A university robotics laboratory needs an insect-scale piezoelectric soft robot for teaching and research on running at this size. It lends the robots to student groups, who drop them, load them and sometimes tread on them. A unit that breaks under a shoe ends the experiment, so it must survive and run again without repair.

The robot runs forward on a smooth, level laboratory floor, in dry air at 15 to 30 °C. Runs are short and straight, and steering is not needed. Power comes through a light, slack tether from an amplifier that the laboratory already owns. Each unit may be tuned to its own best frequency. Students handle the robots between runs, so a touch must stay harmless. The reference payload has an insulated underside and may sit anywhere on the back.

| Need | Target or limit |
|---|---|
| Yearly volume | 100 robots |
| Footprint, without tether | at most 35 x 18 mm |
| Mass, with tether ends | at most 75 mg |
| Speed without payload | at least 30 mm/s |
| Reference payload | 0.406 g, carried while running |
| Hard use | trodden on by a 50 kg person, then runs at half its former speed or better |
| Supply, given | sine wave, 200 V peak to peak, 100 to 200 Hz |
| Amplifier output, given | 100 kilohms in series |
| Touch current | at most 1 mA |
| Power lost in the robot | 0.343 mW |

# The design

**What the brief asks of the body**

Three cases govern.

- Running: at 130 Hz, 30 mm/s needs 30 / 130 = 0.23 mm of travel per cycle.
- Payload: 0.406 g weighs 4.0 mN, about six times the robot's own weight.
- A shoe: 50 kg is 490 N. Spread over a 30 x 15 mm body it presses with 490 / 450 = 1.1 N/mm². Anything that stands up from the body must fold flat and recover.

**1. The body is the motor**

A stiff piezoceramic beam with a linkage gives more force, but the ceramic is brittle and the shoe would load its pivots. I use a poled PVDF film bonded to a passive polymer strip. When the film lengthens the arch tightens, and when it shortens the arch flattens. The laminate is also flexure and return spring, so there are no pins, bearings or gears.

A second active film in place of the passive strip would give more bending, but to put the full voltage on both films it needs more electrodes and a third contact. One film with two leads is enough.

**2. An arch on two feet**

The strip spans 18 degrees at a radius of 95.5 mm. Its tail edge is the rear foot, and one leg carries the front. A flat strip on the same feet would stand 1.3 mm up at mid-length. A 10 degree flattening swing lowers that point by 1.2 mm, which leaves 0.1 mm. The arch starts at 2.3 mm and keeps 1.1 mm.

An arch with two equal ends has no preferred direction. The single leg therefore leans 57 degrees to the floor, foot to the rear, so that each bounce also pushes forward. The best angle has to be found by running.

**3. Length and width**

The body is 30 mm along the arc and 15 mm wide. At the 35 mm limit the resonance would fall to about 95 Hz, below the amplifier's range. At the 18 mm limit the mass would reach about 75 mg, with nothing left in hand.

**4. The layers**

| Layer | Thickness |
|---|---|
| PVDF with palladium-gold electrodes | 0.018 mm |
| Silicone adhesive | 0.030 mm |
| PET backing | 0.025 mm |

The PET and silicone come together as polyester tape. The silicone also sets the lever between the middles of film and backing: 0.0125 + 0.030 + 0.009 = 0.0515 mm.

PET of 0.050 mm would add 15.5 mg and take the robot to about 80 mg. It would also cut the static stroke by about 30 per cent.

The electrodes stop 0.5 mm short of the film's edge all round, so that no metal bridges the cut.

**5. What the drive gives**

- Blocked pull at 100 V: 3000 N/mm² x 30e-9 mm/V x 100 V x 14 mm = 0.126 N.
- Bending moment: 0.126 x 0.0515 x 0.66 = 0.0043 N mm. The factor 0.66 is what remains after the backing stretches.
- Static stroke, as a hinge at mid-length: 0.0043 x 29 / (2 x 2.07) = 0.030 rad, or 1.7 degrees.

That is small, so the robot runs at resonance. With a bending stiffness of 2.07 N mm² and 60 mg swinging, the free strip resonates at 127 Hz. I assume a quality factor of 8, which at 130 Hz gives 12.7 degrees each way. I count on 10 degrees, or 1.3 mm at the crown, measured from the strip's ends. The quality factor must be measured.

At 130 Hz an amplitude of 15 micrometres already equals gravity, so the running robot leaves the floor. The amplifier's series resistor costs about 2.2 per cent of the film's voltage.

**6. A leg that folds flat**

A moulded leg would need a tool for 100 pieces a year and would be a hard lump under a shoe. Instead I double a strip of the same tape, adhesive to adhesive, into a blade 0.11 mm thick and 2.8 mm long. At the root the plies part into two tabs, each 2 x 15 mm, one ahead and one behind. The foot is a loop with its dry PET outward, so no adhesive meets the floor.

The root is 2.5 mm behind the head edge, so the front tab ends at that edge and the foot stands 25.8 mm from the tail. The robot's own 64 mg, centred 17 mm from the tail, helps to hold the tail down. The payload's centre may therefore lie up to 25.8 + 64 x (25.8 - 17) / 406 = 27.2 mm from the tail.

With the root at 4.3 mm the robot would tip from about 25 mm. That place is nearer the free strip's node, 0.224 x 30 = 6.7 mm from its end, so only 53 mg would swing, at 135 Hz. I give up those 8 Hz for the payload.

**7. Contacts without heat**

PVDF loses its poling above about 80 °C, so nothing is soldered. Each lead is 0.0254 mm aluminium-silicon bonding wire. It lies on its electrode under a 3 x 3 mm patch of aluminium tape, bedded for 2.5 mm in 0.03 mm of conductive adhesive.

The lower electrode faces the silicone, so its patch is buried. The film climbs its 0.055 mm over ramps 1 mm wide, at 0.15 per cent strain. The tail lead then sinks into the silicone and leaves at the tail edge. Both leads hang slack, because a pull would steer the robot.

**How it is made, at 100 a year**

- Backing: one plain laser cut of tape, with no holes. No die pays at this volume.
- Leg: one plain laser cut, 10.3 x 15 mm, creased hot and doubled in an angle jig. The 0.15 mm inside radius strains the PET about 8 per cent, far enough to set it.
- Film: bought poled, metallised and cut to size.
- Contact tape: bought, kiss-cut on its liner. Wire: bought and cut to length.

**Assembly**

1. Hold the backing by vacuum on its dry side, silicone up, on a form of 89 mm radius. The strip springs back to 95.5 mm.
2. Lay the tail lead on the film's lower electrode and press its patch over it. Do the same with the head lead above.
3. Measure about 2.6 nF between the leads. The lower contact can't be reached later.
4. Roll the film onto the silicone against the form's edge stops. The bond locks the curve.
5. Press the arch onto the leg's tabs while the leg is still in its jig.
6. Sweep from 100 to 200 Hz, set the best frequency and time a run.

There is no service inside the laminate. A unit with a failed film or buried contact is replaced.

**Check against the brief**

| Target | Verdict |
|---|---|
| 100 a year | Met: plain cuts, jigs and bought film, no dies |
| 35 x 18 mm | Met: 30 x 15 mm |
| 75 mg | Met: pieces 60 mg, plus 4 mg allowed for lead ends and scatter in the layers, 64 mg |
| 30 mm/s | To be tested; I expect about 40 mm/s |
| 0.406 g while running, anywhere on the back | Missed near the head for a payload shorter than about 6 mm: with its centre more than about 27 mm from the tail, the robot tips forward. A payload 6 mm long or more, lying wholly on the back, has its centre at most 30 - 6 / 2 = 27 mm from the tail and doesn't tip it. Running with it is to be tested, and so is the arch's creep under it. A shorter one needs a shorter front tab and the leg still nearer the head, which costs more swing: how short may the payload be? |
| 50 kg tread | To be tested, above all at the leg's creases, and doubtful there: folding flat opens the front crease by about 60 degrees and reverses the 8 per cent of strain that set it, far past the PET's yield, so the leg may stay partly folded. A wider crease radius would strain it less and must be worked out before release. Drops belong in the same test |
| 15 to 30 °C | To be tested: film and backing expand differently, so the arch's height and best frequency must be measured at both ends |
| 200 V peak to peak, 100 to 200 Hz | Met without payload: calculated resonance 127 Hz, each unit tuned. To be tested with it: a payload fixed at mid-length leaves two 15 mm cantilevers, which resonate at about 90 Hz or lower, below the range. The brief sets no speed under payload, though, and at 100 Hz the rear one, at 4 x 3.52 / 22.4 x 135 = 85 Hz with no leg to slow it, still swings 1 / √((1 - 1.18²)² + (1.18 / 8)²) = 2.4 times its static stroke. The front one carries the leg near its end and gives much less, so runs with the payload in several places must show whether that is enough |
| 1 mA touch | To be tested: the amplifier gives at most 100 V / 100 kilohms = 1 mA, with no margin, so the resistor must be measured and be no less than 100 kilohms. It doesn't limit the short pulse from the film's own charge, but 0.5 x 2.6 nF x (100 V)² = 13 microjoules is about a fiftieth of a static spark that can just be felt, 0.5 x 150 pF x (3 kV)² = 0.7 mJ. The electrode and leads can stay bare |
| 0.343 mW | To be tested, and probably missed: the film takes 10.6 mVA, so its electrical and mechanical losses together must stay within 3 per cent of that, but at a quality factor of 8 the 10 degree swing alone loses 0.3 to 0.4 mW. Tuning off the peak would cut the loss, but also the speed: can the laboratory allow more than 0.343 mW? |

**Weak spots**

- With the payload halfway between the feet, each foot carries 2.0 mN of it and the bending moment is 2.0 x 13 = 26 mN mm. That straightens the strip by about 9 of its 18 degrees at first. The silicone is soft, though, and may creep. With the layers fully slipping, stiffness falls from 2.07 to 0.14 N mm² and the arch would sag past flat. This stays open: the sag must be measured over a full run at 30 °C, and if the body nears the floor, the tape needs a stiffer adhesive.
- The upper electrode is bare and live, so the payload needs its insulated underside.
- The robot can't steer or reverse.
- Thrust depends on leg angle, floor friction and lead drag, which only running will settle.

The model that follows has neither the shorter front tab nor the wider crease radius. That radius must be worked out, and the questions about the payload's length and the power answered, before it is released.

design.py (build123d, millimetres) builds the pieces and their assembly, and ends with product, the parts list, where each made piece names the folder of its shop programs. Its other words: bodies: what moves as one, the first standing still; joins: how the copies of a body hold; joints: a tree, each at 0 in the pose drawn; lifted: off the floor for this move; flexible: thin and springy; rolls: how it runs on the floor; cables: drawn only; order: each copy with the way it comes from, and how far; show: about six seconds of the product at work; along: threaded on before the wire is fixed; flexes: a piece that bends as the hinge; carries: the load of its use; yearly: how many are made in a year; spec: the ratings, loads, sizes and flows of such a product; drives: what moves each axis; tools: tool points with their payload; balances: it walks, flies, swims or balances.

FILE: design.py
"""Insect-scale piezoelectric soft robot: an arched unimorph strip that hops on one folded leg."""

from math import asin, cos, degrees, hypot, pi, radians, sin, sqrt, tan

from build123d import *


# Body: green polyester tape with its silicone coat upward, and metallised PVDF on that
BODY_L = 30  # along the arc, tail to head
BODY_W = 15
ARC = 18
PET_T = 0.025
SILICONE_T = 0.03
TAPE_T = PET_T + SILICONE_T
PVDF_T = 0.018
ELECTRODE_T = 0.003  # 10 nm of palladium under 40 nm of gold, drawn as a skin in each face of the film
BORDER = 0.5  # bare film round the electrodes, so that no metal bridges the cut edge

# Leg: one strip of the same tape, doubled at the foot
LEG_BACK = 2.5  # from the head edge to the root: the front tab ends at that edge, to carry a payload near the head
LEG_L = 2.8
LEG_ANGLE = 57  # to the floor, foot to the rear
FOLD_R = 0.15  # inside radius of the two creases at the root: 8% of strain, far past the PET's yield
TAB_GAP = 0.5  # from the root to where each tab lies on the backing
TAB_L = 2  # one ahead of the root and one behind it
FOOT_R = 0.06  # inside radius of the loop at the foot
SPLAY = 10  # degrees by which each ply opens toward that loop
SPLAY_R = 0.5

# Contacts
PATCH = 3
FOIL_T = 0.025
ADHESIVE_T = 0.03  # the foil's conductive coat, deep enough to bed the lead
PATCH_T = FOIL_T + ADHESIVE_T
UPPER_PATCH_BACK = 3  # from the head edge to the middle of the patch
LOWER_PATCH_IN = 3.5  # from the tail edge to the middle of the buried patch
DRAPE = 1  # the film ramps up to the buried patch over this width, at 0.15% of strain, and is bonded all round outside it
WIRE_D = 0.0254  # 1 mil AlSi1 bonding wire
LEAD_GRIP = 2.5  # length of each lead under its patch
HEAD_LEAD_X = -0.5  # it leaves the patch's far edge a little behind the middle
TAIL_LEAD_Y = -1.2  # it leaves the tail edge a little to the near side

# Heights above the backing's underside
PVDF_H = TAPE_T
TOP_H = PVDF_H + PVDF_T

# Stance: the tail edge lies on the floor at x = 0, and the leg carries the head.
ARCH_R = BODY_L / radians(ARC)
MIDDLE = BODY_L / 2
ROOT = BODY_L - LEG_BACK
UPPER_PATCH_AT = BODY_L - UPPER_PATCH_BACK
LOWER_PATCH_EDGE = LOWER_PATCH_IN - PATCH / 2
SOLE_R = FOOT_R + TAPE_T
ROOT_Z = (LEG_L - SOLE_R) * sin(radians(LEG_ANGLE)) + SOLE_R
TAIL_SLOPE = degrees(asin(ROOT_Z / (2 * ARCH_R * sin(ROOT / ARCH_R / 2))) + ROOT / ARCH_R / 2)
FOLD = LEG_ANGLE - TAIL_SLOPE + degrees(ROOT / ARCH_R)  # degrees between the blade and the body behind it
ELECTRODE_L = BODY_L - 2 * BORDER
ELECTRODE_W = BODY_W - 2 * BORDER
ARCH_AXIS = Axis((0, 0, -ARCH_R), (0, 1, 0))


def on_arch(ahead):
    """The frame on the backing's underside, so far ahead of mid-length."""
    return Pos(0, 0, -ARCH_R) * Rot(0, degrees(ahead / ARCH_R), 0) * Pos(0, 0, ARCH_R)


def layer(height, thickness, width, start, end, y=0):
    """A film curved about the arch's axis; start and end are measured along the arc from mid-length."""
    with BuildPart() as film:
        with BuildSketch(Plane(on_arch(start) * Plane.YZ.location)) as section:
            with Locations((y, height)):
                Rectangle(width, thickness, align=(Align.CENTER, Align.MIN))
        revolve(section.sketch, ARCH_AXIS, degrees((end - start) / ARCH_R))
    return film.part


def swell(height):
    """All that lies under a face of the film at that height, where it rises over the buried patch."""
    at, half = LOWER_PATCH_IN - MIDDLE, PATCH / 2 + DRAPE
    with BuildPart() as mound:
        add(layer(0, height + PATCH_T, 2 * half, at - half, at + half, TAIL_LEAD_Y))
        top = mound.faces().filter_by(GeomType.CYLINDER).sort_by(SortBy.AREA)[-1]
        chamfer(top.edges(), DRAPE, PATCH_T, reference=top)
    return mound.part


def rear_layer(height, thickness, width, length):
    """A layer of the film behind mid-length. It drapes over the buried patch at its full thickness."""
    with BuildPart() as film:
        add(layer(height, thickness, width, -length / 2, 0))
        add(swell(height + thickness))
        add(swell(height), mode=Mode.SUBTRACT)
    return film.part


# Backing and leg are two plain cuts of green polyester tape, whose silicone coat comes on it and is cut with it.
# In the body the coat is drawn as a layer of its own; the leg is drawn with its coat, and listed as PET
def make_backing():
    """The tape's PET is the passive layer: it keeps its length, and is the arch's return spring."""
    return layer(0, PET_T, BODY_W, -MIDDLE, MIDDLE)


# Coat, film and electrodes each run unbroken from tail to head. They bend, so each is drawn
# as a rear and a front half that meet on the arch's hinge line
def make_silicone_rear():
    """Nothing is cut out of the coat. The tail lead leaves its own impression in it under the roller, clear of the PET."""
    with BuildPart() as coat:
        add(layer(PET_T, SILICONE_T, BODY_W, -MIDDLE, 0))
        add(layer(TAPE_T - WIRE_D, WIRE_D, WIRE_D, -MIDDLE, LOWER_PATCH_EDGE - MIDDLE, TAIL_LEAD_Y), mode=Mode.SUBTRACT)
    return coat.part


def make_silicone_front():
    return layer(PET_T, SILICONE_T, BODY_W, 0, MIDDLE)


def make_lower_electrode_rear():
    return rear_layer(PVDF_H, ELECTRODE_T, ELECTRODE_W, ELECTRODE_L)


def make_lower_electrode_front():
    return layer(PVDF_H, ELECTRODE_T, ELECTRODE_W, 0, ELECTRODE_L / 2)


def make_upper_electrode_rear():
    return rear_layer(TOP_H - ELECTRODE_T, ELECTRODE_T, ELECTRODE_W, ELECTRODE_L)


def make_upper_electrode_front():
    return layer(TOP_H - ELECTRODE_T, ELECTRODE_T, ELECTRODE_W, 0, ELECTRODE_L / 2)


def make_piezo_film_rear():
    """The active layer: stretched along the body, and poled through its thickness."""
    with BuildPart() as film:
        add(rear_layer(PVDF_H, PVDF_T, BODY_W, BODY_L))
        add([make_lower_electrode_rear(), make_upper_electrode_rear()], mode=Mode.SUBTRACT)
    return film.part


def make_piezo_film_front():
    with BuildPart() as film:
        add(layer(PVDF_H, PVDF_T, BODY_W, 0, MIDDLE))
        add([make_lower_electrode_front(), make_upper_electrode_front()], mode=Mode.SUBTRACT)
    return film.part


def make_contact_patch():
    """The foil of the contact tape, which holds a lead on its electrode without heat."""
    return layer(0, FOIL_T, PATCH, -PATCH / 2, PATCH / 2)


def make_upper_contact_adhesive():
    """The coat under the upper foil. The head lead leaves its own impression in it, and lies on the gold."""
    with BuildPart() as coat:
        add(layer(0, ADHESIVE_T, PATCH, -PATCH / 2, PATCH / 2))
        add(layer(0, WIRE_D, LEAD_GRIP, HEAD_LEAD_X - WIRE_D / 2, HEAD_LEAD_X + WIRE_D / 2, (PATCH - LEAD_GRIP) / 2), mode=Mode.SUBTRACT)
    return coat.part


def make_lower_contact_adhesive():
    """The coat on top of the buried foil. It beds the tail lead, and keeps the foil's cut edge off the film."""
    with BuildPart() as coat:
        add(layer(0, ADHESIVE_T, PATCH, -PATCH / 2, PATCH / 2))
        add(layer(ADHESIVE_T - WIRE_D, WIRE_D, WIRE_D, -PATCH / 2, LEAD_GRIP - PATCH / 2), mode=Mode.SUBTRACT)
    return coat.part


def ply_run(crease):
    """One ply of the leg, from the tip of the foot to the end of its tab, as bends (degrees, inside radius, flat
    that follows). A positive bend has the adhesive inside; crease is the turn from the blade to the body."""
    crease += degrees(TAB_GAP / ARCH_R)
    crease_back = (FOLD_R + TAPE_T) * tan(radians(crease / 2))
    splay_back = (SPLAY_R + TAPE_T) * tan(radians(SPLAY / 2))
    neck = FOOT_R / tan(radians(SPLAY)) - splay_back
    blade = LEG_L - SOLE_R - FOOT_R / sin(radians(SPLAY)) - splay_back - crease_back
    return [(90 + SPLAY, FOOT_R, neck), (-SPLAY, SPLAY_R, blade), (-crease, FOLD_R, TAB_GAP - crease_back),
            (-degrees(TAB_L / ARCH_R), ARCH_R - TAPE_T, 0)]


FRONT_PLY, REAR_PLY = ply_run(FOLD), ply_run(180 - FOLD)


def make_leg():
    """A strip folded adhesive to adhesive into a blade of two plies, whose ends spread as a tab ahead and a tab behind.
    The two creases spring against each other, and the bond of the plies and tabs locks the angle. Only dry PET meets the floor."""
    up_blade = Vector(1, 0).rotate(Axis.Z, FOLD)
    tip = Vector(0, TAB_GAP ** 2 / (2 * ARCH_R)) + up_blade * (TAPE_T / 2 - LEG_L)
    with BuildPart() as leg:
        with BuildSketch(Plane.XZ):
            for side, run in ((1, FRONT_PLY), (-1, REAR_PLY)):
                with BuildLine() as middle:
                    point, heading = tip, up_blade.rotate(Axis.Z, -90 * side)
                    for angle, radius, flat in run:
                        bend = JernArc(point, heading, radius + TAPE_T / 2, side * angle)
                        point, heading = bend @ 1, bend % 1
                        if flat:
                            point = Line(point, point + heading * flat) @ 1
                trace(middle.line, TAPE_T)
        extrude(amount=BODY_W / 2, both=True)
    return leg.part


BODY_PLACE = Rot(0, -TAIL_SLOPE, 0) * on_arch(MIDDLE)


def seat(along, height=0, y=0):
    """The frame so far along the strip from the tail."""
    return BODY_PLACE * on_arch(along - MIDDLE) * Pos(0, y, height)


def spot(along, height=0, y=0):
    return list(seat(along, height, y).position)


if __name__ == "__main__":
    assembly = Compound(children=[
        BODY_PLACE * make_backing(),  # Backing-1
        BODY_PLACE * make_silicone_rear(),  # Silicone rear-1
        BODY_PLACE * make_silicone_front(),  # Silicone front-1
        BODY_PLACE * make_lower_electrode_rear(),  # Lower electrode rear-1
        BODY_PLACE * make_lower_electrode_front(),  # Lower electrode front-1
        BODY_PLACE * make_piezo_film_rear(),  # Piezo film rear-1
        BODY_PLACE * make_piezo_film_front(),  # Piezo film front-1
        BODY_PLACE * make_upper_electrode_rear(),  # Upper electrode rear-1
        BODY_PLACE * make_upper_electrode_front(),  # Upper electrode front-1
        seat(UPPER_PATCH_AT, TOP_H) * make_upper_contact_adhesive(),  # Upper contact adhesive-1
        seat(UPPER_PATCH_AT, TOP_H + ADHESIVE_T) * make_contact_patch(),  # Contact patch-1
        seat(LOWER_PATCH_IN, TAPE_T + FOIL_T, TAIL_LEAD_Y) * make_lower_contact_adhesive(),  # Lower contact adhesive-1
        seat(LOWER_PATCH_IN, TAPE_T, TAIL_LEAD_Y) * make_contact_patch(),  # Contact patch-2
        seat(ROOT) * make_leg(),  # Leg-1
    ])

# Drive: the film pulls on the backing over the lever between their middles.
VOLTS = 100  # amplitude of the sine wave, 200 peak to peak
HERTZ = 130
D31 = 30e-9  # mm/V
PVDF_MODULUS = 3000  # N/mm2
PET_MODULUS = 4900  # biaxially drawn film, along the roll
GOLD_MODULUS = 85000  # with its palladium
GOLD_T = 0.00005
POISSON = 0.38  # the arch keeps the strip from curling across, so it bends as a plate
FILM_SPRING = PVDF_MODULUS * PVDF_T + 2 * GOLD_MODULUS * GOLD_T  # N/mm
BACKING_SPRING = PET_MODULUS * PET_T
FILM_PULL = PVDF_MODULUS * D31 * VOLTS * ELECTRODE_W  # 0.13 N, blocked
LEVER = PET_T / 2 + SILICONE_T + PVDF_T / 2
BACKING_SHARE = BACKING_SPRING / (BACKING_SPRING + FILM_SPRING)
ARCH_TORQUE = FILM_PULL * LEVER * BACKING_SHARE / 1000  # N m
LOOSE_STIFFNESS = BODY_W * (BACKING_SPRING * PET_T ** 2 + FILM_SPRING * PVDF_T ** 2) / 12 / (1 - POISSON ** 2)  # the layers, unbonded
STIFFNESS = LOOSE_STIFFNESS + BODY_W * FILM_SPRING * BACKING_SHARE * LEVER ** 2 / (1 - POISSON ** 2)  # 2.07 N mm2

# Neither layer keeps a curve by itself: their bond locks it in, cold. The form is tighter by what the strip springs back.
FORM_R = ARCH_R * (1 - LOOSE_STIFFNESS / STIFFNESS)  # 89

# Resonance. Even standing, the drive shakes foot and tail with more than the robot's weight, so it takes off,
# runs mostly in the air, and swings as a free strip.
SWINGING_MASS = 0.060  # grams: 0.047 of strip, and the leg and the patches, which lie near its ends and count about in full
RESONANCE = 22.37 / (2 * pi) * sqrt(STIFFNESS * 1e6 / (SWINGING_MASS * BODY_L ** 3))  # 127 Hz
QUALITY = 8
GAIN = 1 / hypot(1 - (HERTZ / RESONANCE) ** 2, HERTZ / RESONANCE / QUALITY)  # 7.4
STATIC_STROKE = degrees(1000 * ARCH_TORQUE * ELECTRODE_L / (2 * STIFFNESS))  # 1.7 degrees
ARCH_SWING = min(10, STATIC_STROKE * GAIN)  # degrees each way, of 12.7 that the drive gives: 1.3 mm at the crown
ARCH_SAG = 17
FOLD_SWING = 8  # degrees each way that the leg bends and springs back, at 0.8% of strain
PAYLOAD = 0.406  # grams, on the back toward the head; the arch's own spring carries it, not the drive
PAYLOAD_AT = 21

SPEED = 40  # mm/s
STRIDES = 6
STRIDE = 10 * SPEED / HERTZ
NOD = ARCH_SWING * MIDDLE / ROOT  # the fold's angle that keeps the tail on the floor
TAIL_HOP = 2  # degrees
GAIT = [(ARCH_SWING, NOD), (0, TAIL_HOP), (-ARCH_SWING, -NOD)]  # tighten, spring off the tail, flatten

# Leads: points (x, y, z) of their slack run. They go on through the air to the amplifier;
# only their first lengths are drawn, and these travel with the robot
HEAD_LOOP = [(26.6, 1.8, 2.7), (27.2, 2, 3), (29.5, 2, 4.4), (30.5, 2, 4.7), (31.1, 2, 4.1), (31.3, 2, 4), (31.5, 2, 4.1)]
HEAD_RUN = [(32.6, 2, 4.5), (34.6, 2, 3.7), (38.5, 2, 2.4), (44, 2, 3.3), (51, 2, 5.1), (57, 2, 5.8)]
TAIL_RUN = [(-0.3, TAIL_LEAD_Y, 0.05), (-1.3, TAIL_LEAD_Y, 0.3), (-3, -1.5, 0.9), (-4.8, -1.5, 1.7)]
# Each lead lies on its electrode, bedded in the patch's adhesive; these frames have X along it, outward
HEAD_BED = [seat(UPPER_PATCH_AT + HEAD_LEAD_X, TOP_H + WIRE_D / 2, PATCH / 2 - inside) * Rot(0, 0, 90) for inside in (LEAD_GRIP, 0)]
TAIL_BED = [seat(along, PVDF_H + rise - WIRE_D / 2, TAIL_LEAD_Y) * Rot(0, 0, 180) for along, rise in
            ((LOWER_PATCH_EDGE + LEAD_GRIP, PATCH_T), (LOWER_PATCH_EDGE, PATCH_T), (LOWER_PATCH_EDGE - DRAPE / 2, 0), (0, 0))]


def lead(held_by, bed, *runs):
    """A bare wire along its bed and on through runs of (body, points), where it heads from the point before to the next."""
    through = [[held_by, list(frame.position), list(frame.x_axis.direction)] for frame in bed]
    stops = [(held_by, bed[-1].position), *((body, Vector(*point)) for body, points in runs for point in points)]
    for k, (body, point) in enumerate(stops[1:], 1):
        heading = stops[min(k + 1, len(stops) - 1)][1] - stops[k - 1][1]
        through.append([body, list(point), list(heading.normalized())])
    return {"d": WIRE_D, "finish": "aluminium", "through": through}


def bought(name, material, finish, grams):
    return {"bought": name, "material": material, "finish": finish, "grams": grams}


FILM = "poled PVDF piezo film actuator 30 x 15 x 0.018, Pd/Au electrodes on both faces, 200 V peak to peak, 2.6 nF"
HALF_FILM = {**bought(FILM, "PVDF", "#c9e6e0 plastic", 0.0072), "flexible": True}  # clear, with the green beneath showing through
HALF_ELECTRODE = bought(FILM, "gold", "#9a7f4a gold", 0.0002)
HALF_COAT = bought(f"green polyester tape's own silicone adhesive coat, {SILICONE_T} on {PET_T} of PET, part of the backing's blank",
                   "silicone", "#8fd0c4 plastic", 0.0081)
FOIL_TAPE = f"aluminium foil tape with conductive acrylic adhesive, {FOIL_T} + {ADHESIVE_T}, kiss-cut {PATCH} x {PATCH} on its liner"
CONTACT_ADHESIVE = bought(FOIL_TAPE, "conductive acrylic adhesive", "grey plastic", 0.0004)
FILM_REAR = ["Lower electrode rear-1", "Piezo film rear-1", "Upper electrode rear-1"]
FILM_FRONT = ["Lower electrode front-1", "Piezo film front-1", "Upper electrode front-1"]
UPPER_CONTACT = ["Contact patch-1", "Upper contact adhesive-1"]
LOWER_CONTACT = ["Contact patch-2", "Lower contact adhesive-1"]
UP, DOWN = [0, 0, 1], [0, 0, -1]

product = {
    "name": "Insect-scale piezoelectric soft robot",
    "yearly": 100,  # a laboratory's batches
    "pieces": {
        "Backing": {"folder": "backing", "material": "PET", "finish": "#8fd0c4 plastic", "flexible": True},
        "Leg": {"folder": "leg", "material": "PET", "finish": "#4f8f86 plastic", "flexible": True},
        "Silicone rear": HALF_COAT,
        "Silicone front": HALF_COAT,
        "Contact patch": bought(FOIL_TAPE, "aluminium", "aluminium", 0.0006),
        "Upper contact adhesive": CONTACT_ADHESIVE,
        "Lower contact adhesive": CONTACT_ADHESIVE,
        "Piezo film rear": HALF_FILM,
        "Piezo film front": HALF_FILM,
        "Lower electrode rear": HALF_ELECTRODE,
        "Lower electrode front": HALF_ELECTRODE,
        "Upper electrode rear": HALF_ELECTRODE,
        "Upper electrode front": HALF_ELECTRODE,
    },
    "bodies": {
        "leg": ["Leg-1"],
        "head": ["Backing-1", "Silicone front-1", *FILM_FRONT, *UPPER_CONTACT],
        "tail": ["Silicone rear-1", *FILM_REAR, *LOWER_CONTACT],
    },
    "joins": [  # each tape brings its own adhesive
        ["Silicone rear-1", "Backing-1", "glue"],  # as the tape comes off the roll
        ["Silicone front-1", "Backing-1", "glue"],
        ["Piezo film rear-1", "Silicone rear-1", "glue"],
        ["Piezo film front-1", "Silicone front-1", "glue"],
        ["Upper contact adhesive-1", "Upper electrode front-1", "glue"],
        ["Lower contact adhesive-1", "Lower electrode rear-1", "glue"],
        ["Contact patch-2", "Silicone rear-1", "glue"],  # the foil's back lies on the full depth of the coat
        ["Leg-1", "Backing-1", "glue"],  # by both tabs
    ],
    "joints": [
        {"name": "leg fold", "type": "hinge", "on": "leg", "moves": "head", "at": spot(ROOT, y=-BODY_W), "axis": [0, 1, 0],  # along the root
         "range": [-FOLD_SWING, FOLD_SWING], "flexes": "Leg-1", "lifted": True},
        {"name": "arch", "type": "hinge", "on": "head", "moves": "tail", "at": spot(MIDDLE, PVDF_H), "axis": [0, -1, 0],
         "range": [-ARCH_SAG, ARCH_SWING], "flexes": "Backing-1"},
    ],
    "drives": [
        {"joint": "arch", "by": ["Piezo film front-1", "Piezo film rear-1"], "rated": ARCH_TORQUE, "peak": ARCH_TORQUE,
         "speed": round(2 * pi * HERTZ * ARCH_SWING), "brake": False},
    ],
    "tools": [{"on": "Upper electrode front-1", "at": spot(PAYLOAD_AT, TOP_H), "payload_kg": PAYLOAD / 1000}],
    "carries": [{"on": ["Upper electrode front-1"], "newtons": PAYLOAD / 1000 * 9.81}],
    "balances": True,
    "rolls": {"along": [1, 0, 0], "wheels": []},  # it has no wheels and doesn't roll: it hops along on foot and tail edge
    # Supply: one rail, a sine wave of 200 V peak to peak at 130 Hz, 0.21 mA peak, from a bench amplifier that is left out.
    # Piezo film: amplifier output - head lead - upper conductive adhesive - upper electrode - PVDF - lower electrode -
    # lower conductive adhesive - tail lead - amplifier return. The robot has no board, brake or sensor, and its gold and
    # leads are bare. The amplifier's output switch is the stop; 100 kilohms in its output keep a touch to 1 mA
    "cables": [
        lead("head", HEAD_BED, ("head", HEAD_LOOP), ("leg", HEAD_RUN)),
        lead("tail", TAIL_BED, ("tail", TAIL_RUN)),
    ],
    # Each blank of tape is lifted off its carrier and held by vacuum on its dry back.
    "order": [
        {"put": ["Backing-1", "Silicone rear-1", "Silicone front-1"]},  # one blank of tape, on the arch's form with its coat up
        {"group": "wired film", "steps": [
            {"put": FILM_REAR + FILM_FRONT},
            {"put": LOWER_CONTACT, "from": DOWN, "travel": 4},  # over the tail lead
            {"put": UPPER_CONTACT, "from": UP, "travel": 4},  # over the head lead; 2.6 nF between the leads proves both contacts
        ]},
        {"put": ["@wired film"], "from": UP, "travel": 12},  # against the form's edge stops, under a soft roller; only the outlines must meet
        {"put": ["Leg-1"], "from": DOWN, "travel": 10},  # in its angle jig
    ],
    "show": [
        *[{"move": {"arch": arch, "leg fold": fold, "roll": STRIDE * (n + (k + 1) / len(GAIT))}, "seconds": 0.32, "steady": True}
          for n in range(STRIDES) for k, (arch, fold) in enumerate(GAIT)],
        {"move": {"arch": 0, "leg fold": 0}, "seconds": 0.3},
    ],
    "spec": {"size": [BODY_L, BODY_W, None], "grams": 0.064, "volts": round(VOLTS / sqrt(2)), "watts": 0.000343},
}
